**Kick-off: travelling welding robot for long girders**

Bridge and girder shops weld ribs and stiffeners by hand, because the work is too long for a closed cell. They need a travelling cantilever arc welding robot: a six-axis arm hanging from a boom, on a column that runs along a 12 m floor track. We expect to build 60 a year, to order.

What it must do:

- Work over at least 9.5 m of travel, and reposition at 0.4 m/s or faster.
- Reach, with the wire pointing straight down, every seam from 1.3 to 1.8 m above the floor and from 1.5 to 2.7 m from the track's centre line. A crane lays the work there, so that side stays open.
- Carry 6 kg, centred 100 mm ahead of the tool face, in any pose. The tool face is ISO 9409-1-50-4-M6.
- Return to a taught point within 0.2 mm. Work may lie 10 mm out of place, and the robot must still find and follow the seam.
- Weld at up to 500 A, water-cooled, with 1.2 mm wire from 15 kg spools (EN ISO 544 S 300). No welding current may pass through the robot's structure.
- Stay under 4.5 m high and 6.5 t, on a floor strip no wider than 1.7 m. Floors may be 15 mm out of level; we may drill them.
- Run on 400 V three-phase, 5.5 kW without the welding set. All services arrive on the floor behind the track, at its middle.
- In a power cut, let no axis sink, and know its position afterwards.

Expect spatter, grinding dust and fumes. The customer fences the area.

We have a special-machine builder's usual means: turning, milling, grinding, sawing, sheet work, welding, painting and plastic printing in house, with foundries, forges, moulders, gear cutters and electronics assemblers within reach.

The designer's answer:

**Where the wire has to get to**

The seam window decides the layout. It is 1.2 m wide and 0.5 m high, so I first ask whether the arm covers it alone. A lift on the column and a cross slide on the boom would each add a long guide high above the floor. I try without them.

I put J1 2,115 mm from the track's centre, 15 mm past the middle of the window. The shoulder J2 sits 160 mm out and 500 mm down. The upper arm is 680 mm. The wrist centre lies 645 mm along and 215 mm below the elbow axis, which is another 680 mm. So the wrist gets 1,360 mm from J2. The torch neck is bent 26°, so with the wire vertical the wrist stands 642 mm above the tip and 201 mm aside.

With the arm's mounting face at 3,622 mm, J2 is at 3,122 mm. For a seam at 1.3 m the wrist is 1,180 mm below J2 and reaches √(1,360² − 1,180²) + 160 = 836 mm from J1. The window's farther edge needs 615 mm. The spare lets the neck point almost any way. A boom 110 mm higher would reach that edge only with the neck leaning outward. At 1.8 m the tightest fold leaves the elbow at about +48°, inside its +80°. No lift or cross slide is needed.

**Holding an arm two metres off the rails**

About 395 kg of boom at 0.76 m and 235 kg of stretched arm at 2.5 m give 9 kN m of overturning. Everything here is sized by stiffness.

The column shaft is a 360 × 400 box of 12 mm S355 plate, I = 3.7 × 10⁸ mm⁴. Across a hand hole in its back that falls to 3.1 × 10⁸, and bending stress is still only 9 × 10⁶ × 197 / 3.1 × 10⁸ = 6 MPa. J1 sags less than 0.8 mm from the column's lean, and most of that is steady. Swinging the stretched arm from outboard to inboard takes off about 1.9 kN m, a fifth, so it changes by less than 0.2 mm.

A straight shaft on the carriage would leave the 29 mm plate overhanging 265 mm to each rail. I flare the foot to 750 mm, which cuts that to 70 mm. Deflection goes with the cube, so the plate gives about one fiftieth as much. The flare also houses the track drive, away from spatter.

The boom is a 300 mm wide box of 10 mm plate, 395 mm deep at the root and 270 mm outboard. All three flanges and the arm plate are cut from 30 mm plate and faced to 25 mm after welding, because welding pulls them out of flat.

**Twelve metres of straight track**

For the bed I compare an open frame with a closed tube. A 500 × 320 × 12 tube has a torsion constant of 6.8 × 10⁸ mm⁴; the same plate left open has under a hundredth of that. The tube wins. It is two 6 m lengths, butt welded, with a 20 mm shelf on each side for rails 890 mm apart. Thirteen pairs of feet stand 983 mm apart, each foot with an M20 jack screw and an anchor hole.

We cannot plane 12 m. So rails and rack lie on 3 mm of epoxy, cast against an aligned master bar, which also forms their shoulders.

Four size 45 blocks carry the carriage. At rest the front ones see 9,000 / 0.89 / 2 plus a quarter of 1,525 kg, about 8.8 kN, against a rating of 78 kN.

For the drive, a 50 mm ball screw 10 m long, simply supported, has its first critical speed near 60 rpm. At 40 mm lead that is about 40 mm/s, so it loses to a rack. A 2 kW motor, a 25:1 right-angle gearbox and a 30-tooth module 3 pinion give 7.7 × 25 × 0.9 / 0.045 = 3,850 N. Leaving out the motor's own inertia, that accelerates the carriage at 2.5 m/s². The peak of 9,000 N puts 405 N m on a gearbox rated 450. At 500 mm/s the carriage holds 190 J; each end buffer takes 350 J.

**What each arm joint must hold**

Link masses are estimates. J2, stretched level, holds 9.81 × (41×0.35 + 34×0.75 + 16×1.12 + 7.5×1.49 + 6×1.67) ≈ 775 N m. J5 holds 9.81 × (7.5×0.13 + 6×0.31) ≈ 28 N m; J4 also carries the forearm's arch, about 5 N m more.

| Axis | Needs, N m | Has, rated N m | Drive |
|---|---|---|---|
| J1 | inertia only, 107 kg m² | 720 | 2 kW, hollow cycloidal, 118:1 |
| J2 | 775 | 860 | 2 kW, cycloidal, 141:1 |
| J3 | 210 | 400 | 1.2 kW, cycloidal, 126:1 |
| J4 | 33 | 53 | 400 W, belt, strain wave 50:1 |
| J5 | 28 | 33 | 400 W, belt, strain wave 50:1 |
| J6 | 6, at 100 mm aside | 22 | 150 W, belt, strain wave 30:1 |

J1 reaches 184°/s in about half a second. Planetary gearboxes with 3 arcminutes of play would let the wire, 2 m from J2, wander 1.8 mm, so J1 to J3 get cycloidal reducers with their own main bearings.

A torch cable outside the forearm would wind round it as J4 and J6 turn. I run it through both, so these reducers are hollow and their motors stand beside them on belts. J6's sleeve leaves a 26 mm bore for the 24 mm cable.

At 60 a year, sand casting suits the hollow links. Base, turret, upper arm and elbow are ductile iron. Forearm, far cheek and wrist yoke are A356, because they weigh on every joint before them. The castings get 1° to 2.5° of draft, and usually 3 mm or more on machined faces. Column and boom are laser-cut weldments; covers and brackets are sheet.

**Current, water and wire on the move**

Ten lines run from a coupling at mid-track through a drag chain of 100 mm radius. None is thicker than 13 mm, and side by side they take 123 of its 125 mm. All but the track drive's climb inside the column and cross inside the boom. The spool hangs on the column about 1.07 m above the floor, and its wire never enters the chain.

The live parts are isolated by the spool case, the conduit, a laminate plate and bushes under the feeder, the torch body, and an 18 mm laminate flange in which no screw joins one side to the other. A laser camera beside the torch finds the seam.

Every axis motor has a spring-applied brake and an absolute encoder; lithium cells keep the turn counts.

**Building it up and getting back in**

The bed is levelled, anchored and bedded, then gets its rails. Carriage, drive, column and boom follow, each lowered on the last. The arm is built on the bench and screwed up under the boom. Cables are drawn in through seven hand holes. A 360 × 260 hatch reaches the track drive. J5's motor comes out on the belt side, once the far cheek is off and its plugs are pulled; J6's belt is reached by opening the wrist head.

**Against the brief**

- Travel and speed: met, 10.63 m against 9.5 m, at 0.5 m/s against 0.4.
- Seam window: met, 836 mm against 615 mm at the worst height.
- 6 kg: to be tested. On estimated masses J2 has 10% in hand, and hose and cables still come off that. Their load must be added to the sum, and the upper arm lightened if it eats the margin.
- Tool face: met, four M6 on a 50 mm circle, a 31.5 mm pilot and a 6 mm pin hole.
- 0.2 mm repeatability: to be tested. One arcminute at J2 is 0.6 mm at the wire, so lost motion decides it: J2 alone may have a third of that, and all axes need an error budget.
- Seam finding: to be tested; the camera's field must take in 10 mm either way.
- 500 A: not met yet. Two 35 mm² leads carry 7 A/mm² in a closed chain. That is 250 A each, and even in free air such a lead is good for only about 225 A at full duty. Four would carry 3.6 A/mm² in a chain some 30 mm wider; the hose package beyond has to be worked out to match, and the heating tested.
- Wire spool and isolation: met by layout, with 322 mm inside the case for the 300 mm spool; insulation to be tested.
- Height: met in welding poses, 4.04 m over the boom against 4.5 m. Raised outboard, the arm could lift the wire to about 4.9 m, so the controller must keep every part of it below 4.4 m; that limit has yet to be set.
- Floor strip: met, 1.5 m against 1.7 m. Mass: met by estimate, 5.65 t against 6.5 t.
- Floor: met, the jacks lift 22 mm against 15 mm.
- Supply: 400 V met. 5.5 kW to be tested, as the motors add up to 8.15 kW and must not all peak together. The controller must cap their joint draw so that the whole robot stays within 5.5 kW, which slows moves of several axes.
- Services at mid-track: met, the coupling stands behind the track, 210 mm from its middle.
- Power cut: every axis has a brake and a kept count; holding to be tested.
- Open work side: met on the floor, all supply gear lies behind the track and the feet end 0.6 m from its centre. Overhead the boom is in the crane's way, so it must park at one end while work is laid.
- Spatter and dust: not met yet. The blocks have wipers, but rails and rack lie open and need covers, which aren't drawn yet.

Weak spots still open: between feet, a shelf alone would give about 0.3 mm under a front block, nearly 1 mm at J1. Rail and seat stiffen it, and the dip must be measured; if it shows at the wire, the shelf needs gussets between the feet. Hose and torch cable hang in loops that the upper arm pushes aside when fully folded; if they chafe, they need a sprung guide. Changing the track gearbox through the hatch has still to be tried, and the hatch enlarged if it won't pass.

One I can't accept: J1's stop has 4 mm of rubber against 550 J at full swing, so it stops only a slow arm, and a runaway one could break through. It needs a shock absorber for the 550 J, the spinning motor and gears, and the motor's push. That will hardly fit in the 37 mm between connector box and turret, so base and turret must be recast to hold it, and the swing left must still reach the window's edge at 1.5 m.

I haven't yet put J1's absorber, the extra welding leads or the covers for rails and rack into the model below. All three hold up its release.

design.py (build123d, millimetres) builds the pieces and their assembly, and ends with product, the parts list, where each made piece names the folder of its shop programs. Its other words: bodies: what moves as one, the first standing still; joins: how the copies of a body hold; joints: a tree, each at 0 in the pose drawn; stops: copies that meet at the end of a range; couples: gears, screws, belts and cables; cables: drawn only; order: each copy with the way it comes from, and how far; show: about six seconds of the product at work; stands: false if it is held, hung or bolted down; mounted: what a wall, door or bench holds; yearly: how many are made in a year; spec: the ratings, loads, sizes and flows of such a product; drives: what moves each axis; tools: tool points with their payload. Part 1 of 6:

FILE: design.py
"""Travelling cantilever arc welding robot: a 12 m floor track, a column with a boom, and a six-axis arm that hangs from it.

x runs along the boom, y along the track, z up. The column stands at y = 0.
"""

import math
from collections import defaultdict
from functools import cache
from typing import NamedTuple

from build123d import *


UP, DOWN, AHEAD, BACK, FAR, NEAR = (0, 0, 1), (0, 0, -1), (1, 0, 0), (-1, 0, 0), (0, 1, 0), (0, -1, 0)
ON = (Align.CENTER, Align.CENTER, Align.MIN)

# ---------------------------------------------------------------- shop sizes
PITCH = {3: 0.5, 4: 0.7, 5: 0.8, 6: 1, 8: 1.25, 10: 1.5, 12: 1.75, 16: 2, 20: 2.5}
TAP_DRILL = {3: 2.5, 4: 3.3, 5: 4.2, 6: 5, 8: 6.8, 10: 8.5, 12: 10.2, 16: 14, 20: 17.5}
CLEARANCE = {3: 3.4, 4: 4.5, 5: 5.5, 6: 6.6, 8: 9, 10: 11, 12: 13.5, 16: 17.5, 20: 22}
HEAD = {3: 5.5, 4: 7, 5: 8.5, 6: 10, 8: 13, 10: 16, 12: 18, 16: 24, 20: 30}  # ISO 4762
KEY = {3: 2.5, 4: 3, 5: 4, 6: 5, 8: 6, 10: 8, 12: 10, 16: 14, 20: 17}
SUNK_HEAD = 2.24  # ISO 10642, times the thread
DRILL_POINT = 118
LEAD_IN = 0.6
PILOT_PLAY, SLEEVE_PRESS = 0.04, 0.05  # off spigots, and on to pressed sleeves
RING_PLAY = 0.03  # outer rings slide into their seats
JOURNAL_PRESS, SEAL_PRESS, LIP_PRESS = 0.015, 0.2, 0.8  # inner rings on k5; a lip seal in its bore and on its shaft
DRAFT, BLEND = 1.5, 3
STOCK = 3  # on the machined faces of castings
SEALANT = 0.3  # under the heads of plugs in cast faces
FACING = 5  # on welded flanges, which are milled flat after welding
MARK_D, MARK_DEEP = 3, 1.5  # witness marks: a pair stands in line when its axis is at zero


class Bolts(NamedTuple):
    """A circle of screws."""
    size: int
    circle: float
    count: int
    start: float = 0


class Motor(NamedTuple):
    """An AC servo with brake and absolute encoder; its flange face is z = 0, its shaft points up."""
    frame: float
    pilot: float
    pilot_h: float
    bolts: Bolts
    flange: float
    body: float
    cap: float
    cap_h: float
    shaft: float
    shaft_h: float
    key: float
    socket: float
    grams: float
    sold_as: str
    seal: tuple = ()  # where its shaft stands in grease


class Cycloid(NamedTuple):
    """A cycloidal reducer; its flange seats on z = 0, its output face looks up."""
    outside: float
    spigot: float
    spigot_h: float
    flange: float
    carrier: float
    output: float
    bore: float
    case_bolts: Bolts
    output_bolts: Bolts
    ratio: float
    grams: float
    sold_as: str


class Wave(NamedTuple):
    """A hollow strain wave unit; its circular spline seats on z = 0, its output flange looks up."""
    body: float
    pilot: float
    pilot_h: float
    fixed_bolts: Bolts
    outside: float
    flange: float
    output: float
    output_pilot: float
    output_bolts: Bolts
    shaft: float
    shaft_h: float
    bore: float
    ratio: float
    grams: float
    sold_as: str
    key: float = 0


class Fold(NamedTuple):
    """A bent sheet: the corners (x, z) of one face, which starts along +x with the metal above it."""
    corners: list
    thickness: float
    radius: float
    width: float


# ---------------------------------------------------------------- bed
TRACK, TRACK_START = 12000, -5080
TRACK_MID = TRACK_START + TRACK / 2
MODULE = TRACK / 2  # two halves, butt welded, as the saw takes 6 m
TRAVEL, OVERRUN = 10630, 85  # the controller's stroke, and the way on to the buffer at each end
FEET, SOLE_W, SOLE_T, SOLE_UNDER = 13, 200, 25, 100
FOOT_PITCH = (TRACK - SOLE_W) / (FEET - 1)
TUBE_W, TUBE_H, TUBE_WALL, TUBE_R = 500, 320, 12, 18
TUBE_TOP = SOLE_T + TUBE_H
SHELF_W, SHELF_T, SHELF_TOP = 250, 20, 335
FRONT_FOOT, GUSSET_T, GUSSET_KNEE = 350, 12, 230
GUSSET_H = SHELF_TOP - SHELF_T - SOLE_T
JACK_AT, ANCHOR_AT = (195, 55), (265, 55)  # from the tube's wall, behind the gusset; the anchors are drilled past the shelf's edge
REAR_FOOT = SHELF_W + 45  # past the shelf, for its anchor
JACK_L, JACK_PAD, JACK_RECESS, JACK_NUT = 60, (40, 5), (40.5, 6), 18  # a steel pad lies under each jack screw, and a nut locks it
GAUGE = 890
RAIL_W, RAIL_H, RAIL_PITCH, RAIL_HOLES, RAILS, RAIL_SINK = 45, 38, 105, 38, 3, 17  # size 45 profile rail
# No machine here planes 12 m, so resin is cast on the seats against a laser-aligned master bar; it gives rails and rack their floor and shoulders
BEDDING_T, BEDDING_SHOULDER = 3, 6
RAIL_SEAT_W, RAIL_SEAT_H = 60, 20
RAIL_Z = SHELF_TOP + RAIL_SEAT_H + BEDDING_T
BLOCK_W, BLOCK_L, BLOCK_H, BLOCK_HOLES, BLOCK_Y = 86, 139, 60, 60, 400
RACK_MODULE, RACK_SIDE, RACK_TEETH, RACKS, RACK_HOLES, RACK_SINK = 3, 29, 212, 6, 8, 9
RACK_L = RACK_TEETH * RACK_MODULE * math.pi
RACK_X, RACK_SCREW_X = 271, 15  # pitch line; screws behind it
RACK_SEAT_W, RACK_SEAT_H = 35, 30
RACK_Z = SHELF_TOP + RACK_SEAT_H + BEDDING_T
STOP_W, STOP_L, STOP_H, STOP_T, STOP_SCREWS = 180, 100, 65, 12, (130, 35)
BUFFER_D, BUFFER_H, BUFFER_Z, BUFFER_STUD = 60, 60, 38, 10  # takes the carriage's 190 J at full speed
SWITCH, SWITCH_BEFORE = (40, 26, 14), 55  # the overtravel switch trips more than one braking distance ahead of the buffer
EARTH_SCREW, EARTH_LUG, EARTH_H = 6, (18, 10, 1.7, 5.5), 235  # the lug's reach, width, palm and barrel; its height on the tube
LOCK_WASHER = (11, 6.4, 0.7)  # DIN 6798 A, drawn flat

# ---------------------------------------------------------------- supply, behind the bed
CHAIN, CHAIN_INSIDE, CHAIN_R = (151, 64), (125, 42), 100  # a gliding drag chain
CHAIN_END_L, CHAIN_SCREWS, CHAIN_FOOT_T, CHAIN_GAP = 60, (138, 44), 4, 2  # its end brackets; the fixed one starts so far past mid-track
TROUGH_W, TROUGH_H, TROUGH_SCREWS = 160, 120, (80, 40)  # the screws lie about the middle of each foot
TROUGH = Fold([(0, 0), (TROUGH_H, 0), (TROUGH_H, TROUGH_W), (0, TROUGH_W)], 2, 2, 980)
ARM_BAR, STOOL_WALL = (180, 80, 16), 6
TROUGH_X = -TUBE_W / 2 - REAR_FOOT - ARM_BAR[0] / 2
STOOL_H = ARM_BAR[2] + CHAIN[1]  # the near half of the trough is level with the top of the chain's lower run
CHAIN_Z = ARM_BAR[2] + TROUGH.thickness + CHAIN[1] / 2
CHAIN_TOP = CHAIN_Z + 2 * CHAIN_R
FEED, FEED_AT = Fold([(0, 0), (100, 0), (100, 100)], 5, 5, 196), (-900, TRACK_MID - 210)  # carries the coupling at mid-track
COUPLING, COUPLING_SCREWS, COUPLING_WINDOW, SOCKET_H = (196, 72, 15), (84, 58), (150, 30), 40
# The lines lie side by side in the chain, and none is thicker than its radius over 7.5. The two welding leads are 35 mm2 each.
LINES = {"weld 1": 13, "weld 2": 13, "water out": 9, "water back": 9, "gas": 8, "control": 9, "power 1": 13, "power 2": 13, "signal": 11, "track": 13}
LINE_GAP, SOCKET_D, SOCKET_PITCH = 1.2, 17, 18
HOSE_LINES, HOSE_D = list(LINES)[:6], 32  # from the column's foot on, these run in one sleeve

# ---------------------------------------------------------------- carriage and track drive
CARRIAGE_W, CARRIAGE_L, CARRIAGE_T, CARRIAGE_R = 1000, 1080, 29, 30  # 30 mm plate, ground flat on both faces
CARRIAGE_NOTCH, CARRIAGE_NOTCH_X = (130, 12), -120
CARRIAGE_Z = RAIL_Z + BLOCK_H
CARRIAGE_TOP = CARRIAGE_Z + CARRIAGE_T
OPENING_D, OPENING_AT, OPENING_SCREWS = 135, (200, -375), (190, 170)
SPARE_HOLES = [(0, -300), (0, -380), (0, -460), (-260, -280), (-260, -360), (-350, -310), (350, -355), (370, -450), (300, 440), (370, 475)]
DOG, DOG_Y, DOG_SCREWS = (120, 120, 55), 360, 80  # strikes the buffer, and covers the switch all the way there
PINION_TEETH, PINION_W = 30, 30
PINION_X = RACK_X - PINION_TEETH * RACK_MODULE / 2
PINION_Z = RACK_Z + 1
DRIVE_PLATE, DRIVE_SCREWS, DRIVE_SLOT = (180, 270, 15), (110, 220), 6  # inside the column's foot
DRIVE_Z = CARRIAGE_TOP + DRIVE_PLATE[2]
PUSH_BLOCK, PUSH_GAP, PUSH_SCREWS = (25, 90, 20), 10, 60  # sets the backlash
GEARBOX_SIDE, GEARBOX_PILOT, GEARBOX_BOLTS, GEARBOX_FLANGE = 142, 130, Bolts(10, 165, 4, 45), 15
GEARBOX_AXIS, GEARBOX_INPUT, GEARBOX_SHAFT, GEARBOX_KEY, GEARBOX_RATIO = 150, 130, 40, 12, 25
GEARBOX_NOSE = (100, 58)  # takes the output bearing down through both plates, close to the pinion
SHAFT_SHOULDER, END_WASHER = 48, (50, 17, 3)  # hold the pinion between them; the washer is ISO 7093, M16
TRACK_BOX_AT = (-215, -85)  # junction box inside the column's foot
BATTERY, BATTERY_AT, BATTERY_SCREWS = (70, 26, 22), (-70, 135), 84  # for the track's encoder, behind the hatch
MANIFOLD, MANIFOLD_AT, MANIFOLD_SCREWS = (50, 90, 260), (-130, 55), 70  # gathers the welding lines into the hose package
HANGER_T, HANGER_SCREWS, LINE_CLAMP = 12, (-395, -425, -455), (156, 72, 15)  # the chain's moving end

# ---------------------------------------------------------------- column
FOOT_FLANGE, HEAD_FLANGE, FLANGE_BORDER = (850, 500, 25), (750, 500, 25), 50
COLUMN_Z = CARRIAGE_TOP + FOOT_FLANGE[2]
COLUMN_H, COLUMN_DEEP, COLUMN_T = 3125, 400, 12
FOOT_W, SHAFT_X0, SHAFT_X1, HEAD_X1 = 750, -225, 135, 425
FLARE_H, KNEE_H = 860, 2410  # the plates are butt welded at the flare, as the laser's table is 3 m
SHAFT_X, HEAD_X = (SHAFT_X0 + SHAFT_X1) / 2, (SHAFT_X0 + HEAD_X1) / 2
PORT_D, PORT_WALL, PORT_H = 170, 5, 2970
DIAPHRAGM_T, DIAPHRAGM_HOLE, DIAPHRAGM_HS = 10, (230, 260), (FLARE_H + 20, 1630, KNEE_H - 30)
HATCH, HATCH_AT, HATCH_LAP, HATCH_T = (360, 260), (20, 220), 25, 3  # on the far side
ENTRY, ENTRY_H = (110, 240), 200  # lines enter through the rear flare
HAND_HOLE, HAND_HOLE_HS = (240, 130), (1060, 1820, 2560)  # in the back, one above each diaphragm
SPOOL, SPOOL_BORE, SPOOL_AT, SPOOL_SCREWS = (300, 100), 51.5, (-95, 600), Bolts(8, 200, 4, 45)  # EN ISO 544 S 300, 15 kg, on the far side
SPOOL_CASE, SPOOL_WALL, SPOOL_LIFT, SPOOL_HUB = (330, 125), 4, 15, 50
CONDUIT_D, CONDUIT_R, CONDUIT_SLOT, CONDUIT_H = 10, 250, (20, 110), 1050  # the wire's way in through the far side
DOWEL = 16

# ---------------------------------------------------------------- boom
BOOM_Z = COLUMN_Z + COLUMN_H + 2 * HEAD_FLANGE[2]
BOOM_X, BOOM_L, BOOM_W, BOOM_T = -580, 2870, 300, 10
ROOT_H, OUTER_H, TIP_H = 395, 270, 190
STEP_FROM, STEP_TO, TIP_FROM = 1160, 1670, 2640
BOOM_LID = Fold([(0, 0), (STEP_FROM, 0), (STEP_TO, ROOT_H - OUTER_H), (TIP_FROM, ROOT_H - OUTER_H), (BOOM_L, ROOT_H - TIP_H)], BOOM_T, 25, BOOM_W - 2 * BOOM_T)
SLEEVE_D, SLEEVE_WALL, SLEEVE_XS, SLEEVE_H = 50, 5, (205, 1255, 2265), 135
ROOT_WEBS, OUTER_WEBS, WEB_WINDOW = (355, 1005), (1750, 2180), (220, 190)
BOOM_HAND_XS = (760, 1500, 1965, 2480)  # hand holes in the far side, beside the webs
ARM_PLATE, ARM_PLATE_X, ARM_PLATE_HOLES = (430, 400, 25), 2085, (340, 350)
LINE_HOLE, RISER_X, RISER_WINDOW, PLUG_DROP = 130, 130, (220, 230), (130, 190)

# ---------------------------------------------------------------- arm
J1_X, MOUNT_Z = 2115, BOOM_Z - ARM_PLATE[2]
SHOULDER_OUT, SHOULDER_DOWN, UPPER_ARM, ELBOW_DROP, FOREARM, WRIST = 160, 500, 680, 215, 645, 208
J1 = Vector(J1_X, 0, MOUNT_Z)
J2 = J1 + (SHOULDER_OUT, 0, -SHOULDER_DOWN)
J3 = J2 + (0, 0, -UPPER_ARM)
J5 = J3 + (FOREARM, 0, -ELBOW_DROP)

MOTOR_130 = Motor(130, 110, 6, Bolts(8, 145, 4, 45), 12, 125, 86, 55, 22, 48, 6, 26, 9000, "AC servo motor 130, 400 V 2 kW, 7.7 N m, 4500 rpm, 24 V brake, absolute encoder, oil seal", (22, 35, 6))
MOTOR_110 = Motor(110, 95, 5, Bolts(8, 130, 4, 45), 12, 100, 90, 42, 19, 40, 6, 24, 5500, "AC servo motor 110, 400 V 1.2 kW, 4 N m, 4500 rpm, 24 V brake, absolute encoder, oil seal", (19, 30, 5))
MOTOR_60 = Motor(60, 50, 3, Bolts(5, 70, 4, 45), 7, 95, 54, 24, 14, 24, 5, 14, 1500, "AC servo motor 60, 400 W, 1.27 N m, 6000 rpm, 24 V brake, absolute encoder")
MOTOR_40 = Motor(40, 30, 2.5, Bolts(4, 46, 4, 45), 5, 84, 38, 20, 8, 22, 3, 10, 700, "AC servo motor 40, 150 W, 0.48 N m, 6000 rpm, 24 V brake, absolute encoder")
CYCLOID_1 = Cycloid(250, 199, 26, 24, 170, 47, 72, Bolts(12, 228, 8, 22.5), Bolts(12, 130, 9), 36.75, 19500, "hollow cycloidal reducer 100C with centre gear set, 118 to 1, 980 N m")
CYCLOID_2 = Cycloid(189, 160, 26, 22, 135, 46, 42, Bolts(8, 175, 12, 15), Bolts(10, 104, 15), 141, 11900, "cycloidal reducer 100N, 141 to 1, 1000 N m")
CYCLOID_3 = Cycloid(159, 130, 22, 20, 110, 42, 38, Bolts(6, 145, 12, 15), Bolts(8, 84, 15), 126, 6300, "cycloidal reducer 42N, 126 to 1, 412 N m")
WAVE_32 = Wave(110, 78, 6, Bolts(5, 96, 8, 22.5), 142, 18, 40, 120, Bolts(5, 132, 12, 15), 54, 22, 36, 50, 3600, "strain wave reducer size 32 with tapped hollow input shaft, 50 to 1, 76 N m")
WAVE_25 = Wave(85, 60, 5, Bolts(4, 74, 8, 22.5), 110, 15, 33, 90, Bolts(4, 102, 8, 22.5), 35, 29, 29, 30, 1600, "strain wave reducer size 25 with keyed hollow input shaft, no input seals, 30 to 1, 27 N m", 4)
WAVE_20 = Wave(70, 48, 4, Bolts(4, 60, 6, 30), 90, 14, 31, 74, Bolts(3, 83, 8, 22.5), 26, 31, 21, 50, 1150, "strain wave reducer size 20 with long keyed input shaft, 50 to 1, 33 N m", 4)
RECESS = 4  # every reducer's output is centred in a recess this deep
# J1 to J3 run from buffer to buffer; the controller stays within -170 to 170, -90 to 125 and -170 to 80
J1_RANGE, J2_RANGE, J3_RANGE = (-172, 172), (-92, 127), (-171.5, 81)
GREASE_WAY = 8  # through each carrier, from its discs to the outlet
CLIP_W, CLIP_T, CLIP_REACH = 12, 1.5, 17  # the clip of the harness; its screw lies so far from it

# base, from the J1 axis on the mounting face
BASE_R, BASE_H, BASE_WALL = 150, 189, 13
BASE_BAND, BASE_RIB = (24, 2.5), (40, 158)  # the step above the skirt's edge; the width and the front of the rib
POINTER, POINTER_ANGLE, POINTER_SCREWS = (14, 26, 5), 20, 10  # J1's zero is read at it
J1_OUTLET_R, J1_OUTLET_Z = 50, -120  # grease leaves above the reducer, through the deck
STOP_PIN, STOP_PIN_X, STOP_SLEEVE = (20, 55), -187, (28, 30)  # under the box; the turret's front lug meets it
STOP_PIN_OVER, STOP_HOLE_UNDER = 0.015, 0.03  # the pin is ground to m6, and its hole is reamed with an undersize reamer
BASE_FOOT, BASE_FOOT_T, BASE_SCREWS, BASE_DOWELS = 316, 20, 256, [(95, -140), (-95, 140)]
DECK_TOP, DECK_UNDER = -110, -130
DECK_VENTS = Bolts(8, 210, 6, 30)  # they also screw it to the mill's plate
BOX_X, BOX_W, BOX_H, BOX_WALL = -232, 200, 182, 21
PANEL, PANEL_Z, PANEL_SCREWS = (190, 170, 6), -93, (176, 150)
PLUG, PLUG_Y, PLUG_WINDOW, PLUG_SCREWS = (43, 140, 65), 58, (35, 112), (32, 130)  # heavy-duty rectangular connector, size 24 B
BOARD, BOARD_SCREWS, BOARD_LIFT, BOARD_SOCKET = (64, 96, 1.6), (56, 88), 10, 36
CELL_Y, CELL_PEGS = -28, [(-23.25, 6), (23.25, -6)]  # AA holder
J1_SLEEVE, J1_SEAL, CENTRE_BEARING = (70, 65), (70, 90, 10), (80, 100, 10)  # the bearing is a 6816
SLEEVE_SEAT, SEAL_RAMP = 16, (1.1, 3)  # sleeves are pressed in so far, on to a shoulder; a 20 degree ramp spares the seal's lip
# plastic bushes where cables turn in a bore: bore, outside, length, flange and its thickness
BUSHES = {"J1 bush": (60, 65, 7, 73, 2), "Trunnion bush": (12, 14, 9, 20, 1)}

# turret, from the same point
TURRET_SEAT = DECK_UNDER - CYCLOID_1.output
TURRET_R, TURRET_RING_R, TURRET_TOP, TURRET_UNDER, TURRET_PAD = 146, 130, -193, -262, -255
TAIL_TOP = -219  # tail and motor lobe pass under the stop pin
J1_MODULE, CENTRE_TEETH, J1_PINION_TEETH, J1_GEAR_W, J1_GEAR_Z = 2, 80, 25, 17, -224
J1_MOTOR_Y = -(CENTRE_TEETH + J1_PINION_TEETH) * J1_MODULE / 2
MOTOR_LOBE_R, TAIL_X, TAIL_W = 86, -214, 128
JUNCTION, JUNCTION_X, JUNCTION_SCREWS = (84, 116, 125), -170, (52, 80)
LUG_X, LUG_W, LUG_H, GREASE_Z = 204, 24, 48, -217  # the front lug: J1's stop, and its grease inlet
J2_PORT_ANGLES = (-30, -72)  # grease nipple and drain plug
TURRET_CLAMPS = (90, 135, 212, 328)  # holes that screw it to the mill's plate
SHOULDER_R, J2_MOTOR_Y, J2_SEAT_Y = 105, -28, 22
# the ear that carries the shoulder: z, x from, x to, y from, y to, corner
EAR = [(-236, 46, 140, -30, 58, 24), (-275, 46, 166, -36, 62, 26), (-335, 50, 178, -36, 56, 26), (-400, 64, 204, -30, 34, 20), (-470, 88, 232, -24, 19, 14)]
EAR_POCKET, EAR_POCKET_FLOOR = [(74, -285), (142, -285), (150, -325), (78, -350)], 2
# A horn on the ear's far face holds J2's two buffers, which meet the upper arm's sides so far from the axis
HORN_Y, HORN_TOP, HORN_CLIP = 108, [(12, 160), (-102, 132)], (-28, 134)
SHOULDER_BUFFER, J2_STOP_Y, J2_STOP_ALONG, J2_STOP_SIDES = (30, 20, 8), 91, -90, (-75.6, 72)

# upper arm, from the J2 axis: z, x from, x to, near face, corner
HUB_Y = J2_SEAT_Y + CYCLOID_2.output
ARM_BACK, ARM_WALL, HUB_FLOOR = 112, 10, 88
SHOULDER_HUB_R, ELBOW_HUB_R = 90, 74
ARM_ROWS = [(-35, -72, 72, 69, 14), (-97, -77, 72, 60, 20), (-159, -73, 65, 39, 27), (-221, -67, 53, 32, 28), (-283, -63, 43, 32, 28), (-345, -64, 48, 33, 28),
            (-407, -66, 54, 33, 28), (-469, -68, 57, 33, 28), (-531, -68, 57, 41, 27), (-593, -62, 56, 60, 20), (-655, -54, 54, 69, 14)]
PAD_X0, PAD_X1, PAD_Z0, PAD_Z1, PAD_Y, PAD_R, PAD_FLOOR = -74, 82, -486, -294, 28, 24, 17
ARM_BACK_WALL, ARM_WINDOW, ARM_WINDOW_ZS = 8, (60, 72), (-136, -390, -554)  # a closed box; its core is borne through three windows
ARM_COVER_T, ARM_COVER_SIDES, ARM_COVER_ZS = 2, (-42, 40), (-190, -340, -440, -500)
ARM_DRAINS = [(x, z) for z in (-108, -582) for x in (-18, 0, 18)]  # at both ends of the box; they also screw it to the mill's plate
ARM_EARTH_AT = (22, -235)
HARNESS_D, HARNESS_HOLE, HARNESS_ZS, GROMMET_L = 16, 25, (-142, -545), 14  # it enters and leaves by the cover
FEEDER, FEEDER_AT, FEEDER_SCREWS = (84, 125, 88), (-12, -365), (100, 90)
FEEDER_MOTOR_D, FEEDER_MOTOR_H, FEEDER_BLOCK = 70, 135, 15
FEEDER_INSULATOR, FEEDER_BUSH = (120, 116, 3), (9, 8, 15, 3)  # the live feeder stands on a plate, and its screws pass through collared bushes

# elbow, from the J3 axis
J3_SEAT_Y = HUB_Y - CYCLOID_3.output
ELBOW_R, J3_MOTOR_Y = 88, -14
DRUM_R, DRUM_X0, DRUM_X1, J4_SEAT_X = 115, 53, 121, 94
DRUM_FRONT, DRUM_CLAMPS = 117, [(92, angle) for angle in (210, 255, 300, 345, 30)]  # holes that screw it to the mill's plate
ELBOW_WEB = [(35, -55, 62, -11, 22, 9), (-15, -60, 98, -13, 23, 11), (-62, -42, 112, -34, 24, 18), (-105, 30, 116, -62, 24, 20), (-150, 62, 114, -70, 24, 20)]
BELT_PITCH, BELT_W, PULLEY_FACE, PULLEY_HUB = 3, 9, 13, 6  # HTD 3M
J4_PULLEY, J4_MOTOR_PULLEY, J4_BELT, J4_BELT_X, J4_MOTOR_ANGLE = 72, 60, 130, 69.5, 137  # teeth, and where the belt lies
J4_PULLEY_BOLTS, J4_BELT_ROOMS = Bolts(4, 45, 6), (112, 78)
J4_PLATE_X, J4_PLATE_T, J4_PLATE_R, J4_LOBE_R, J4_PLATE_SLOT, J4_ROOM_X = 58, 10, 72, 60, 4, 82
J4_SLEEVE, MOUTH_GRIP, MOUTH_R = (35, 33), 5, 5  # a plastic ring rounds each sleeve's free end
POT_AT, POT_D, POT_H, POT_WALL, POT_X, POT_LOBE_X, POT_BOLTS = (85, 110), 100, 62, 5, 113, 88, Bolts(5, 66, 3, 30)
POT_LID_T, POT_LID_BOLTS, POT_HOLE, POT_ENTRY_Z, POT_ENTRY_ANGLE = 3, Bolts(4, 89, 4, 45), 52, 34, -45
POT_BLOCK, POT_SEAL_T, POT_SEAL_PRESS, POT_COLUMNS = (46, 62, 36), 12, 1.5, 12
# the diameters of the power and the encoder lead of J3 to J6, and the height at which the pair passes the pot's seal
POT_LEADS = {"J3": ((8, 6), 17), "J4": ((6, 5), 7), "J5": ((5, 5), -2), "J6": ((4, 4), -10)}
ELBOW_BUFFER, J3_STOP_X, J3_STOP_YS, J3_STOP_SINK = (25, 15, 6), 103, (72, 89), 2.8  # on the pot's lobe, and on the drum's back

# forearm, from the J4 axis on its reducer's output face
J4_OUT = J4_SEAT_X + WAVE_32.output
J4 = J3 + (J4_OUT, 0, -ELBOW_DROP)
FORE_L = FOREARM - J4_OUT
FORE_HUB_R, FORE_HUB_H = 73, 22
ARCH_START, ARCH_MID, ARCH_H = (125, 51), (270, 42), 98  # the beam's middle line ends on J5
NECK = [(16, -62, 62, -62, 62, 56), (44, -40, 72, -68, 62, 46), (82, -12, 88, -82, 62, 36), (135, 7, 96, -92, 62, 26)]  # x, z from, z to, y from, y to, corner
CHEEK_IN, CHEEK_OUT, BELT_FLOOR, J5_SEAT_Y, BELT_ROOM = -70, -106, -80, -72, 68
BRIDGE_Y, FORE_WALL, TUNNEL = 76, 9, 36
FORE_CLAMPS = (0, 0.12, 0.65, 0.82)  # holes under the belt that screw it to the mill's plate
BELT_COVER_H, BELT_COVER_T = 88, 3
FAR_CHEEK_T, FAR_CHEEK_R = 32, 43
LEAD_WAY, LEAD_WAY_DEEP, COIL_ROOM, LEAD_COVER_W, LEAD_COVER_T = 26, 13, (62, 21), 48, 2  # J6's leads take up J5's turn in a coil
SUPPORT_BEARING = (25, 37, 7)  # 6805-2RS
J5_PULLEY, J5_MOTOR_PULLEY, J5_BELT, J6_PULLEY, J6_MOTOR_PULLEY, J6_BELT = 40, 34, 200, 48, 22, 64  # teeth
J5_PLATE, J5_PLATE_SCREWS = (124, 64, 5), (98, 16)  # a key reaches the screws between the belt's runs
J5_RANGE = (-225, 45)  # 135 each way from straight; the wrist is drawn bent by 90
CHEEK_RELIEF_D = 50  # milled where the yoke's deck swings over the near cheek

# wrist, from its centre, with J6 along z
YOKE_Y0 = J5_SEAT_Y + WAVE_20.output
YOKE_Y1, YOKE_GAP, YOKE_R, YOKE_WAIST, YOKE_DECK, YOKE_TOP = 74, (-26, 64), 48, 44, 99, 121
HEAD_R, HEAD_SPIGOT, HEAD_PLAY, HEAD_BOLTS, HEAD_TOP = 69, 132, 0.1, Bolts(5, 121, 4, 45), 162
J6_PLATE_Z, J6_PLATE_T, J6_PLATE_PLAY, J6_PLATE_SCREWS, J6_SEAT_Z, J6_ROOM_Z = 112, 6, 1.5, 106, 150, 141
J6_OUT = J6_SEAT_Z + WAVE_25.output
TRUNNION_SPIGOT, TRUNNION_BORE, TRUNNION_COLLAR = 20, 14, (28.5, 3)
TOOL_D, TOOL_PILOT, TOOL_BOLTS, TOOL_PIN, TOOL_BOSS = 63, 31.5, Bolts(6, 50, 4, 45), 6, 4  # ISO 9409-1-50-4-M6
J6_SLEEVE, J6_SLEEVE_SEAT, TORCH_CABLE_D = (28, 26), 12, 24
MOUNT_D, MOUNT_H, MOUNT_COLLAR, MOUNT_PILOT, MOUNT_BOLTS = 104, 26, (40, 6), (34, 4), Bolts(6, 84, 4, 45)
INSULATOR_T, INSULATOR_SINK = 18, 10.5  # between tool flange and mount; no screw reaches from one to the other
INSULATOR_WASHER = (11, 6.4, 1.6)  # ISO 7092, M6: spreads each screw's load on the laminate
INSULATOR_TOP = WRIST + INSULATOR_T
MOUNT_TOP = INSULATOR_TOP + MOUNT_H
TORCH_STEM, TORCH_CORE, TORCH_Z, TORCH_D, TORCH_H = 32, 26, 268, 56, 116
NECK_D, NECK_RISE, NECK_R, NECK_BEND, NECK_RUN, NOZZLE_L = 24, 40, 150, 26, 110, 70
CAMERA, CAMERA_Z, CAMERA_SCREWS, CAMERA_SINK, CAMERA_OUT = (26, 34, 92), 325, 40, 10, 50
CAMERA_TILT, CAMERA_BRACKET = 16, Fold([(0, 0), (20, 0), (20, 105)], 4, 4, 30)  # it looks at the seam just ahead of the wire


# ================================================================ features that many pieces share
class Cut(NamedTuple):
    """Like holes or a pocket, from their mouths at spots, against the direction out."""
    kind: str
    spots: list
    out: tuple
    d: float
    depth: float
    through: bool = False
    sink: float = 0
    washer: float = 0


def tapped(spots, out, size, depth, through=False):
    return Cut("tap", spots, out, size, depth, through)


def clear(spots, out, size, depth):
    return Cut("drill", spots, out, CLEARANCE[size], depth, True)


def drilled(spots, out, d, depth, through=True):
    return Cut("drill", spots, out, d, depth, through)


def reamed(spots, out, d, depth, through=False):
    return Cut("ream", spots, out, d, depth, through)


def counterbored(spots, out, size, depth, sink, washer=0):
    return Cut("counterbore", spots, out, size, depth, True, sink, washer)


def countersunk(spots, out, size, depth):
    return Cut("countersink", spots, out, size, depth, True)


def witness(spot, out):
    return drilled([spot], out, MARK_D, MARK_DEEP, False)


def seat(spot, out, d, depth, through=False):
    """A bore that fits, with its lead-in."""
    return Cut("seat", [spot], out, d, depth, through)


def pocket(spot, out, d, depth, through=False, to=None):
    """Round, or a slot if it runs on to a second spot."""
    return Cut("pocket", [spot, to] if to else [spot], out, d, depth, through)


def spot_face(spot, out, d, stock, to=None):
    """Clears what stands up to stock above a face."""
    return pocket(moved([spot], out, stock)[0], out, d, stock, to=to and moved([to], out, stock)[0])


def facing(spot, out):
    """The plane at spot that looks along out."""
    return Plane(spot, x_dir=FAR if abs(Vector(out).X) > 0.999 else Vector(AHEAD).project_to_plane(Plane((0, 0, 0), z_dir=out)), z_dir=out)


def moved(spots, way, by):
    return [tuple(Vector(spot) + Vector(way) * by) for spot in spots]


def polar(radius, angle):
    return radius * math.cos(math.radians(angle)), radius * math.sin(math.radians(angle))


def swung(x, z, angle, y=0):
    """A point of the arm's plane, turned about J2 or J3."""
    return Vector(x, y, z).rotate(Axis((0, 0, 0), NEAR), angle)


def circle_of(bolts, place):
    """The spots of a circle of screws about the z of a plane or location."""
    place = place.location if isinstance(place, Plane) else place
    return [tuple((place * Pos(*polar(bolts.circle / 2, bolts.start + k * 360 / bolts.count))).position) for k in range(bolts.count)]


def corners(span, z=0, at=(0, 0)):
    return [(at[0] + i * span[0] / 2, at[1] + j * span[1] / 2, z) for i in (-1, 1) for j in (-1, 1)]


def row(count, pitch):
    return [(k - (count - 1) / 2) * pitch for k in range(count)]


def on_top(spots, z):
    return [(x, y, z) for x, y, *_ in spots]


def at_y(y, spots):
    return [(x, y, z) for x, z in spots]


def on_plane(plane, spots):
    return [tuple(plane.from_local_coords(spot)) for spot in spots]


def counterbore_d(feature):
    return max(HEAD[feature.d], feature.washer) + (1 if feature.d < 10 else 2)


def drilled_depth(feature):
    """How far the drill's full diameter goes under a blind thread or reamed hole."""
    return feature.depth + {"tap": 2 * PITCH.get(feature.d, 0), "ream": 1}.get(feature.kind, 0)


def first_drill(feature):
    if feature.kind == "tap":
        return TAP_DRILL[feature.d]
    if feature.kind == "ream":
        return round(feature.d, 1) - (0.2 if feature.d <= 13 else 0.5)
    return feature.d if feature.kind == "drill" else CLEARANCE[feature.d]


def turned(outline):
    """The solid of an outline (radius, z) about z."""
    with BuildPart() as solid:
        with BuildSketch(Plane.XZ) as section:
            Polygon(*outline, align=None)
        revolve(section.sketch, Axis.Z)
    return solid.part


def hole_outline(feature):
    radius, deep = feature.d / 2, -feature.depth
    if feature.kind == "seat":
        return [(0, 0), (radius + LEAD_IN, 0), (radius, -LEAD_IN), (radius, deep), (0, deep)]
    if feature.kind == "pocket":
        return [(0, 0), (radius, 0), (radius, deep), (0, deep)]
    drill = first_drill(feature) / 2
    if feature.kind == "counterbore":
        wide = counterbore_d(feature) / 2
        return [(0, 0), (wide, 0), (wide, -feature.sink), (drill, -feature.sink), (drill, deep), (0, deep)]
    if feature.kind == "countersink":
        wide = round(SUNK_HEAD * feature.d, 1) / 2
        return [(0, 0), (wide, 0), (drill, drill - wide), (drill, deep), (0, deep)]
    if feature.through:
        return [(0, 0), (radius, 0), (radius, deep), (0, deep)]
    end = -drilled_depth(feature)
    under = [(drill, deep), (drill, end)] if feature.kind != "drill" else []
    return [(0, 0), (radius, 0), (radius, deep), *under, (0, end - drill / math.tan(math.radians(DRILL_POINT / 2)))]


def slot_between(a, b, width, plane=Plane.XY):
    a, b = Vector(a), Vector(b)
    with BuildSketch(plane) as slot:
        SlotCenterPoint((a + b) / 2, b, width)
    return slot.sketch


def cutters(feature):
    if feature.kind == "pocket" and len(feature.spots) == 2:
        plane = facing(feature.spots[0], feature.out)
        end = plane.to_local_coords(Vector(feature.spots[1]))
        return [Solid.extrude(slot_between((0, 0), (end.X, end.Y), feature.d, plane).face(), plane.z_dir * -feature.depth)]
    tool = turned(hole_outline(feature))
    return [facing(spot, feature.out).location * tool for spot in feature.spots]


def machine(*features):
    """Takes holes and pockets out of the part that is being built."""
    if features:
        add([cutter for feature in features for cutter in cutters(feature)], mode=Mode.SUBTRACT)


def threads(*features):
    """The tapped holes of a bought piece."""
    return [{"male": False, "d": f.d, "pitch": PITCH[f.d], "from": spot, "to": moved([spot], f.out, -f.depth)[0]} for f in features for spot in f.spots]


def side(y):
    """The plane at y in which the arm is drawn: x across, z up; it looks toward the near side."""
    return Plane.XZ.offset(-y)


def ring(outside, inside, z0, z1):
    return turned([(inside / 2, z0), (outside / 2, z0), (outside / 2, z1), (inside / 2, z1)])


def plate(width, length, thickness, corner=0, holes=()):
    """A flat piece about its middle, on z = 0."""
    with BuildPart() as flat:
        with BuildSketch():
            RectangleRounded(width, length, corner) if corner else Rectangle(width, length)
        extrude(amount=thickness)
        machine(*holes)
    return flat.part


def cut_out(outline, thickness, holes=()):
    """A flat piece of that outline, on z = 0."""
    with BuildPart() as flat:
        with BuildSketch():
            Polygon(*outline, align=None)
        extrude(amount=thickness, dir=UP)
        machine(*holes)
    return flat.part


def window(size, corner, depth, at=(0, 0)):
    """Cuts a round-cornered opening through the flat piece that is being built."""
    with BuildSketch() as opening:
        with Locations(at):
            RectangleRounded(*size, corner)
    extrude(opening.sketch, depth, mode=Mode.SUBTRACT)


def folded_outline(fold, plane):
    """The section of a bent sheet: its two faces, with the inside radius and one thickness more."""
    points = [Vector(corner) for corner in fold.corners]
    ways = [(b - a).normalized() for a, b in zip(points, points[1:])]
    lefts = [Vector(-way.Y, way.X) for way in ways]
    mitres = [lefts[0], *((a + b) / (1 + a.dot(b)) for a, b in zip(lefts, lefts[1:])), lefts[-1]]
    others = [point + mitre * fold.thickness for point, mitre in zip(points, mitres)]
    with BuildSketch(plane) as section:
        Polygon(*points, *others[::-1], align=None)
        for k, (a, b) in enumerate(zip(ways, ways[1:]), 1):
            inner, outer = (others[k], points[k]) if a.cross(b).Z > 0 else (points[k], others[k])
            fillet(section.vertices().sort_by_distance(inner)[0], fold.radius)
            fillet(section.vertices().sort_by_distance(outer)[0], fold.radius + fold.thickness)
    return section.sketch


def folded(fold, holes=()):
    with BuildPart() as sheet:
        extrude(folded_outline(fold, Plane.XZ), fold.width / 2, both=True)
        machine(*holes)
    return sheet.part


def drafted(outline, height, edge=0):
    """Rises from a sketch with the foundry's draft; its far edge is rounded."""
    face = outline.faces()[0]
    way = face.normal_at() * math.copysign(1, height)
    with BuildPart() as solid:
        extrude(face if height > 0 else -face, abs(height), taper=DRAFT)
        if edge:
            fillet(solid.faces().sort_by(Axis((0, 0, 0), way))[-1].edges(), edge)
    return solid.part


def barrel(spot, way, radius, height, edge=0):
    """A round boss with draft."""
    with BuildPart() as boss:
        with Locations(facing(spot, way)):
            Cone(radius, drafted_radius(radius, height), height, align=ON)
        if edge:
            fillet(boss.faces().sort_by(Axis((0, 0, 0), way))[-1].edges(), edge)
    return boss.part


def blend(body, radius=BLEND):
    """Rounds the inside corners where the last feature meets the rest of a casting."""
    fillet(body.edges(Select.NEW), radius)


def draft_wedge(along, low, high, pull=FAR, reach=260):
    """What lies between two faces that are low and high on the parting, and lean in from it."""
    lean = reach * math.tan(math.radians(1))
    with BuildPart() as wedge:
        with BuildSketch(Plane((0, 0, 0), x_dir=along, z_dir=Vector(along).cross(Vector(pull)))):
            Polygon((low, 0), (low + lean, -reach), (high - lean, -reach), (high, 0), (high - lean, reach), (low + lean, reach), align=None)
        extrude(amount=1000, both=True)
    return wedge.part


def drafted_radius(radius, height):
    """Of a cast barrel, so far from the parting."""
    return radius - abs(height) * math.tan(math.radians(DRAFT))


def link_section(plane, a0, a1, y0, y1, corner):
    """A section through a cast link that parts at y = 0."""
    near, far = (abs(y) * math.tan(math.radians(DRAFT + 1)) for y in (y0, y1))
    with BuildSketch(plane) as section:
        Polygon((a0, 0), (a0 + near, y0), (a1 - near, y0), (a1, 0), (a1 - far, y1), (a0 + far, y1), align=None)
        fillet(section.vertices().group_by(Axis.Y)[0], min(corner, -y0 - 2))
        fillet(section.vertices().group_by(Axis.Y)[-1], min(corner, y1 - 2))
    return section.sketch


def gear_outline(module, teeth, plane=Plane.XY, backlash=0.1):
    """Involute teeth of 20 degrees, the first on +x."""
    pitch = module * teeth / 2
    base, tip, root = pitch * math.cos(math.radians(20)), pitch + module, pitch - 1.25 * module

    def half_angle(radius):
        roll = math.acos(min(base / radius, 1))
        return math.degrees((math.pi * module - 2 * backlash) / (4 * pitch) + math.tan(math.radians(20)) - math.radians(20) - math.tan(roll) + roll)

    start = max(base, root)
    edges = []
    for k in range(teeth):
        at, following = k * 360 / teeth, (k + 1) * 360 / teeth
        rising, falling = ([polar(r, at + way * half_angle(r)) for r in (start, (start + tip) / 2, tip)] for way in (-1, 1))
        gap = [polar(root, at + half_angle(start)), polar(root, following - half_angle(start))] if root < start else []
        floor = [falling[0], *gap, polar(start, following - half_angle(start))]
        edges += [Edge.make_three_point_arc(*rising), Edge.make_line(rising[-1], falling[-1]), Edge.make_three_point_arc(*falling[::-1]), *map(Edge.make_line, floor, floor[1:])]
    return plane * Face(Wire(edges))


def pitch_radius(teeth):
    return teeth * BELT_PITCH / (2 * math.pi)


def belt_centres(belt, big, small):
    """The distance between two pulleys that a belt of so many teeth wraps."""
    free, step = belt * BELT_PITCH - math.pi * (pitch_radius(big) + pitch_radius(small)), pitch_radius(big) - pitch_radius(small)
    return (free + math.sqrt(free ** 2 - 8 * step ** 2)) / 4


def keyway_depth(motor):
    """From the axis to the bottom of a hub's keyway, DIN 6885."""
    return motor.shaft / 2 + {3: 1.4, 4: 1.8, 5: 2.3, 6: 2.8}[motor.key]


def cut_keyed_bore(motor, z0, z1):
    """Bore and keyway for the shaft of a motor or a wave generator, with the key toward +x."""
    with Locations((0, 0, z0)):
        Cylinder(motor.shaft / 2, z1 - z0, align=ON, mode=Mode.SUBTRACT)
        Box(keyway_depth(motor), motor.key, z1 - z0, align=(Align.MIN, Align.CENTER, Align.MIN), mode=Mode.SUBTRACT)


def grease_port(spot, out, size, depth):
    """The thread of a plug, and the way on to the grease room."""
    return [tapped([spot], out, size, 1.5 * size), drilled([spot], out, size / 2 + 1, depth)]


def set_screw_hole(size, shaft, hub, z):
    """A set screw's thread from +y to the shaft."""
    return tapped([(0, hub / 2, z)], FAR, size, hub / 2 - shaft / 2 + size / 3, True)


# ================================================================ bed
BUFFER_FACE = TRAVEL / 2 + OVERRUN + DOG_Y + DOG[1] / 2  # from mid-track
STOP_Y, SWITCH_Y = MODULE / 2 - BUFFER_FACE - BUFFER_H, MODULE / 2 - BUFFER_FACE + SWITCH_BEFORE  # on the near module
STOP_SPOTS = [(x, -STOP_SCREWS[1]) for x in row(2, STOP_SCREWS[0])]
TUBE_STOP_HOLES = tapped([(x, STOP_Y + y, TUBE_H) for x, y in STOP_SPOTS], UP, 12, TUBE_WALL, True)
TUBE_SWITCH_HOLES = tapped([(x, SWITCH_Y, TUBE_H) for x in row(2, SWITCH[0] - 12)], UP, 4, TUBE_WALL, True)
LEAD_OUT = 250  # from mid-track
TUBE_LEAD_HOLES = [drilled([(0, SWITCH_Y, TUBE_H)], UP, 12, TUBE_WALL), drilled([(0, MODULE / 2 - LEAD_OUT, 0)], DOWN, 25, TUBE_WALL)]
TUBE_EARTH_HOLE = tapped([(-TUBE_W / 2, MODULE / 2 - LEAD_OUT, EARTH_H)], BACK, EARTH_SCREW, TUBE_WALL, True)
TUBE_MARK = witness((0, MODULE / 2 - TRACK_MID - CARRIAGE_L / 2, TUBE_H), UP)


def make_bed_tube():
    with BuildPart() as tube:
        with BuildSketch(Plane.XZ):
            with Locations((0, TUBE_H / 2)):
                RectangleRounded(TUBE_W, TUBE_H, TUBE_R)
                RectangleRounded(TUBE_W - 2 * TUBE_WALL, TUBE_H - 2 * TUBE_WALL, TUBE_R - TUBE_WALL, mode=Mode.SUBTRACT)
        extrude(amount=MODULE / 2, both=True)
        machine(TUBE_STOP_HOLES, TUBE_SWITCH_HOLES, *TUBE_LEAD_HOLES, TUBE_EARTH_HOLE, TUBE_MARK)
    return tube.part


def make_shelf():
    return plate(SHELF_W, MODULE, SHELF_T)


RAIL_SEAT_HOLES = tapped([(0, y, RAIL_SEAT_H) for y in row(RAILS * RAIL_HOLES // 2, RAIL_PITCH)], UP, 12, RAIL_SEAT_H, True)
RAIL_SEAT_L = len(RAIL_SEAT_HOLES.spots) * RAIL_PITCH
RACK_SEAT_HOLES = tapped([(0, y, RACK_SEAT_H) for y in row(RACKS * RACK_HOLES // 2, RACK_L / RACK_HOLES)], UP, 8, RACK_SEAT_H, True)
RACK_SEAT_L = RACKS * RACK_L / 2


def make_rail_seat():
    return plate(RAIL_SEAT_W, RAIL_SEAT_L, RAIL_SEAT_H, holes=[RAIL_SEAT_HOLES])


def make_rack_seat():
    return plate(RACK_SEAT_W, RACK_SEAT_L, RACK_SEAT_H, holes=[RACK_SEAT_HOLES])


def bedding(width, length, channel, screws):
    """Cast resin, with a channel from and to these x."""
    with BuildPart() as resin:
        add(plate(width, length, BEDDING_T + BEDDING_SHOULDER))
        with Locations((sum(channel) / 2, 0, BEDDING_T)):
            Box(channel[1] - channel[0], length, BEDDING_SHOULDER, align=ON, mode=Mode.SUBTRACT)
        machine(clear(on_top(screws.spots, BEDDING_T), UP, screws.d, BEDDING_T))
    return resin.part


def make_rail_bedding():
    return bedding(RAIL_SEAT_W, RAIL_SEAT_L, (-RAIL_W / 2, RAIL_W / 2), RAIL_SEAT_HOLES)


def make_rack_bedding():
    return bedding(RACK_SEAT_W, RACK_SEAT_L, (-RACK_SEAT_W, RACK_SIDE - RACK_MODULE - RACK_SCREW_X), RACK_SEAT_HOLES)


def sole_holes(reach, way):
    """The jack screw's thread, the anchor's hole and the pad's recess, in the underside of a sole that reaches so far from the tube's wall."""
    jack, anchor = [(way * (x - (reach - SOLE_UNDER) / 2), y, 0) for x, y in (JACK_AT, ANCHOR_AT)]
    return [tapped(moved([jack], UP, JACK_RECESS[1]), DOWN, 20, SOLE_T - JACK_RECESS[1], True), clear([anchor], DOWN, 20, SOLE_T), pocket(jack, DOWN, *JACK_RECESS)]


FRONT_SOLE_HOLES, REAR_SOLE_HOLES = sole_holes(FRONT_FOOT, 1), sole_holes(REAR_FOOT, -1)


def make_front_sole():
    return plate(FRONT_FOOT + SOLE_UNDER, SOLE_W, SOLE_T, holes=FRONT_SOLE_HOLES)


def make_rear_sole():
    return plate(REAR_FOOT + SOLE_UNDER, SOLE_W, SOLE_T, holes=REAR_SOLE_HOLES)


def make_jack_pad():
    with BuildPart() as pad:
        Cylinder(JACK_PAD[0] / 2, JACK_PAD[1], align=ON)
    return pad.part


def make_front_gusset():
    return cut_out([(0, 0), (FRONT_FOOT, 0), (SHELF_W, GUSSET_KNEE), (SHELF_W, GUSSET_H), (0, GUSSET_H)], GUSSET_T)


def make_rear_gusset():
    return cut_out([(-SHELF_W, 0), (0, 0), (0, GUSSET_H), (-SHELF_W, GUSSET_H)], GUSSET_T)


STOP_FOOT_HOLES = clear([(x, y, STOP_T) for x, y in STOP_SPOTS], UP, 12, STOP_T)
STOP_BUFFER_HOLE = tapped([(0, 0, BUFFER_Z)], FAR, BUFFER_STUD, STOP_T, True)


def make_end_stop():
    """A length of angle"""
    with BuildPart() as stop:
        with BuildSketch(Plane.YZ):
            Polygon((0, 0), (0, STOP_H), (-STOP_T, STOP_H), (-STOP_T, STOP_T), (-STOP_L, STOP_T), (-STOP_L, 0), align=None)
        extrude(amount=STOP_W / 2, both=True)
        machine(STOP_FOOT_HOLES, STOP_BUFFER_HOLE)
    return stop.part


TROUGH_ARM_HOLES = tapped(corners(TROUGH_SCREWS, ARM_BAR[2]), UP, 6, ARM_BAR[2], True)
STOOL_HOLES = tapped(corners(TROUGH_SCREWS, STOOL_H), UP, 6, STOOL_WALL, True)
TROUGH_HOLES = clear([(TROUGH_H, y, TROUGH_W / 2 + across) for y in row(2, FOOT_PITCH - TROUGH_SCREWS[1]) for across in row(2, TROUGH_SCREWS[0])], AHEAD, 6, TROUGH.thickness)
FEED_FACE = facing((FEED.corners[1][0], 0, CHAIN_Z), AHEAD)
FEED_FOOT_HOLES = clear([(35, y, FEED.thickness) for y in row(2, FEED.width - 40)], UP, 10, FEED.thickness)  # for floor anchors
FEED_HOLES = tapped(on_plane(FEED_FACE, corners(COUPLING_SCREWS)), AHEAD, 5, FEED.thickness, True)
FEED_WINDOW = Cut("pocket", on_plane(FEED_FACE, [(x, 0, 0) for x in row(2, COUPLING_WINDOW[0])]), AHEAD, COUPLING_WINDOW[1], FEED.thickness, True)


def make_trough_arm():
    return plate(*ARM_BAR, holes=[TROUGH_ARM_HOLES])


def make_trough_stool():
    """A length of rectangular tube; the lines leave the chain through the one at mid-track."""
    width, length, _ = ARM_BAR
    with BuildPart() as stool:
        with BuildSketch(Plane.XZ):
            with Locations((0, STOOL_H / 2)):
                RectangleRounded(width, STOOL_H, 2 * STOOL_WALL)
                RectangleRounded(width - 2 * STOOL_WALL, STOOL_H - 2 * STOOL_WALL, STOOL_WALL, mode=Mode.SUBTRACT)
        extrude(amount=length / 2, both=True)
        machine(STOOL_HOLES)
    return stool.part


def make_trough():
    return folded(TROUGH, [TROUGH_HOLES])


def make_feed_bracket():
    return folded(FEED, [FEED_FOOT_HOLES, FEED_HOLES, FEED_WINDOW])


# ================================================================ carriage
BLOCKS = [(x, y) for x in row(2, GAUGE) for y in row(2, 2 * BLOCK_Y)]
FOOT_RIM = [size - FLANGE_BORDER for size in FOOT_FLANGE[:2]]
FOOT_SPOTS = [(x, y) for y in row(2, FOOT_RIM[1]) for x in row(5, 170)] + [(x, y) for x in row(2, FOOT_RIM[0]) for y in row(3, 150)]
FOOT_DOWELS = [(way * 255, way * FOOT_RIM[1] / 2) for way in (1, -1)]
PUSH_X = PINION_X - DRIVE_PLATE[0] / 2 - PUSH_GAP - PUSH_BLOCK[0] / 2


CARRIAGE_BLOCK_HOLES = clear([spot for at in BLOCKS for spot in corners((BLOCK_HOLES, BLOCK_HOLES), CARRIAGE_T, at)], UP, 12, CARRIAGE_T)

CARRIAGE_DOG_HOLES = countersunk(corners((DOG_SCREWS, 2 * DOG_Y), CARRIAGE_T), UP, 12, CARRIAGE_T)
CARRIAGE_FOOT_HOLES = tapped(on_top(FOOT_SPOTS, CARRIAGE_T), UP, 20, CARRIAGE_T, True)
CARRIAGE_DOWEL_HOLES = reamed(on_top(FOOT_DOWELS, CARRIAGE_T), UP, DOWEL, CARRIAGE_T, True)
CARRIAGE_DRIVE_HOLES = tapped(corners(DRIVE_SCREWS, CARRIAGE_T, (PINION_X, 0)), UP, 12, CARRIAGE_T, True)
CARRIAGE_PUSH_HOLES = tapped([(PUSH_X, y, CARRIAGE_T) for y in row(2, PUSH_SCREWS)], UP, 10, CARRIAGE_T, True)
CARRIAGE_SPARE_HOLES = [tapped(corners(OPENING_SCREWS, CARRIAGE_T, OPENING_AT), UP, 16, CARRIAGE_T, True), tapped(on_top(SPARE_HOLES, CARRIAGE_T), UP, 16, CARRIAGE_T, True)]
CARRIAGE_BOX_HOLES = tapped(corners(JUNCTION_SCREWS, CARRIAGE_T, TRACK_BOX_AT), UP, 6, 15)
CARRIAGE_HANGER_HOLES = tapped([(x, CARRIAGE_L / 2, CARRIAGE_T / 2) for x in HANGER_SCREWS], FAR, 8, 18)
CARRIAGE_EARTH_HOLE = tapped([(TRACK_BOX_AT[0], TRACK_BOX_AT[1] + JUNCTION[1] + 10, CARRIAGE_T)], UP, EARTH_SCREW, 12)
CARRIAGE_BATTERY_HOLES = tapped([(BATTERY_AT[0] + x, BATTERY_AT[1], CARRIAGE_T) for x in row(2, BATTERY_SCREWS)], UP, 4, 10)
CARRIAGE_MANIFOLD_HOLES = tapped([(MANIFOLD_AT[0] + x, MANIFOLD_AT[1], CARRIAGE_T) for x in row(2, MANIFOLD_SCREWS)], UP, 6, 15)
CARRIAGE_HOLES = [CARRIAGE_BLOCK_HOLES, CARRIAGE_DOG_HOLES, CARRIAGE_FOOT_HOLES, CARRIAGE_DOWEL_HOLES, CARRIAGE_DRIVE_HOLES, CARRIAGE_PUSH_HOLES, *CARRIAGE_SPARE_HOLES,
                  CARRIAGE_BOX_HOLES, CARRIAGE_HANGER_HOLES, CARRIAGE_EARTH_HOLE, CARRIAGE_BATTERY_HOLES, CARRIAGE_MANIFOLD_HOLES, witness((0, -CARRIAGE_L / 2, CARRIAGE_T / 2), NEAR)]


def make_carriage_plate():
    with BuildPart() as carriage:
        with BuildSketch():
            RectangleRounded(CARRIAGE_W, CARRIAGE_L, CARRIAGE_R)
            with Locations(OPENING_AT):
                Circle(OPENING_D / 2, mode=Mode.SUBTRACT)
            with Locations((CARRIAGE_NOTCH_X, -CARRIAGE_L / 2)):
                RectangleRounded(CARRIAGE_NOTCH[0], 2 * CARRIAGE_NOTCH[1], 6, mode=Mode.SUBTRACT)
            with Locations((PINION_X, 0)):
                Circle(GEARBOX_NOSE[0] / 2 + 10, mode=Mode.SUBTRACT)
        extrude(amount=CARRIAGE_T)
        machine(*CARRIAGE_HOLES)
    return carriage.part


DOG_HOLES = tapped([(x, 0, DOG[2]) for x in row(2, DOG_SCREWS)], UP, 12, 20)


def make_stop_dog():
    return plate(*DOG, holes=[DOG_HOLES])


DRIVE_PLATE_SEAT = seat((0, 0, DRIVE_PLATE[2]), UP, GEARBOX_PILOT, DRIVE_PLATE[2], True)
DRIVE_PLATE_HOLES = tapped(circle_of(GEARBOX_BOLTS, Pos(0, 0, DRIVE_PLATE[2])), UP, GEARBOX_BOLTS.size, DRIVE_PLATE[2], True)


def make_drive_plate():
    """Slides toward the rack in its slots."""
    with BuildPart() as slide:
        with BuildSketch():
            RectangleRounded(*DRIVE_PLATE[:2], 10)
            with GridLocations(*DRIVE_SCREWS, 2, 2):
                SlotCenterToCenter(DRIVE_SLOT, CLEARANCE[12], mode=Mode.SUBTRACT)
        extrude(amount=DRIVE_PLATE[2])
        machine(DRIVE_PLATE_SEAT, DRIVE_PLATE_HOLES)
    return slide.part


PUSH_BLOCK_HOLES = clear([(0, y, PUSH_BLOCK[2]) for y in row(2, PUSH_SCREWS)], UP, 10, PUSH_BLOCK[2])
PUSH_BLOCK_THREAD = tapped([(-PUSH_BLOCK[0] / 2, 0, PUSH_BLOCK[2] / 2)], BACK, 10, PUSH_BLOCK[0], True)


def make_push_block():
    return plate(*PUSH_BLOCK, holes=[PUSH_BLOCK_HOLES, PUSH_BLOCK_THREAD])


HANGER_HOLES = clear([(x, CARRIAGE_Z + CARRIAGE_T / 2, HANGER_T) for x in HANGER_SCREWS], UP, 8, HANGER_T)
HANGER_CHAIN_HOLES = clear(corners(CHAIN_SCREWS, HANGER_T, (TROUGH_X, CHAIN_TOP)), UP, 6, HANGER_T)


def make_chain_hanger():
    """Drawn in the product's x and z"""
    rear, front, low = TROUGH_X - TROUGH_W / 2, TROUGH_X + TROUGH_W / 2, CHAIN_TOP - LINE_CLAMP[1] / 2
    with BuildPart() as hanger:
        with BuildSketch() as outline:
            Polygon((rear, low), (front, low), (front, CARRIAGE_Z), (HANGER_SCREWS[0] + 15, CARRIAGE_Z), (HANGER_SCREWS[0] + 15, CARRIAGE_TOP), (rear, CARRIAGE_TOP), align=None)
            fillet(outline.vertices(), 6)
            with Locations((TROUGH_X, CHAIN_TOP)):
                SlotOverall(*CHAIN_INSIDE, mode=Mode.SUBTRACT)
        extrude(amount=HANGER_T)
        machine(HANGER_HOLES, HANGER_CHAIN_HOLES)
    return hanger.part


# ================================================================ column
FOOT_FLANGE_HOLES = [clear(on_top(FOOT_SPOTS, FOOT_FLANGE[2]), UP, 20, FOOT_FLANGE[2]), reamed(on_top(FOOT_DOWELS, FOOT_FLANGE[2]), UP, DOWEL, FOOT_FLANGE[2], True)]
HEAD_SPOTS = [(x, y) for y in row(2, HEAD_FLANGE[1] - FLANGE_BORDER) for x in row(6, 136)]
HEAD_DOWELS = [(way * 272, way * (HEAD_FLANGE[1] - FLANGE_BORDER) / 2) for way in (1, -1)]
HEAD_FLANGE_HOLES = [tapped(on_top(HEAD_SPOTS, HEAD_FLANGE[2]), UP, 20, HEAD_FLANGE[2], True), reamed(on_top(HEAD_DOWELS, HEAD_FLANGE[2]), UP, DOWEL, HEAD_FLANGE[2], True)]
BOOM_FLANGE_HOLES = [clear(on_top(HEAD_SPOTS, HEAD_FLANGE[2]), UP, 20, HEAD_FLANGE[2]), HEAD_FLANGE_HOLES[1]]
WALL_W = COLUMN_DEEP - 2 * COLUMN_T


def make_foot_flange():
    with BuildPart() as flange:
        add(plate(*FOOT_FLANGE, holes=FOOT_FLANGE_HOLES))
        window((FOOT_W - 70, WALL_W - 40), 30, FOOT_FLANGE[2])
    return flange.part


def make_head_flange():
    with BuildPart() as flange:
        add(plate(*HEAD_FLANGE, holes=HEAD_FLANGE_HOLES))
        window((HEAD_X1 - SHAFT_X0 - 90, WALL_W - 60), 30, HEAD_FLANGE[2])
    return flange.part


FLARE_OUTLINE = [(-FOOT_W / 2, 0), (FOOT_W / 2, 0), (SHAFT_X1, FLARE_H), (SHAFT_X0, FLARE_H)]
HATCH_SPAN = [size + HATCH_LAP for size in HATCH]
HATCH_SPOTS = [(HATCH_AT[0] + x, HATCH_AT[1] + z) for x in row(3, HATCH_SPAN[0] / 2) for z in row(2, HATCH_SPAN[1])]
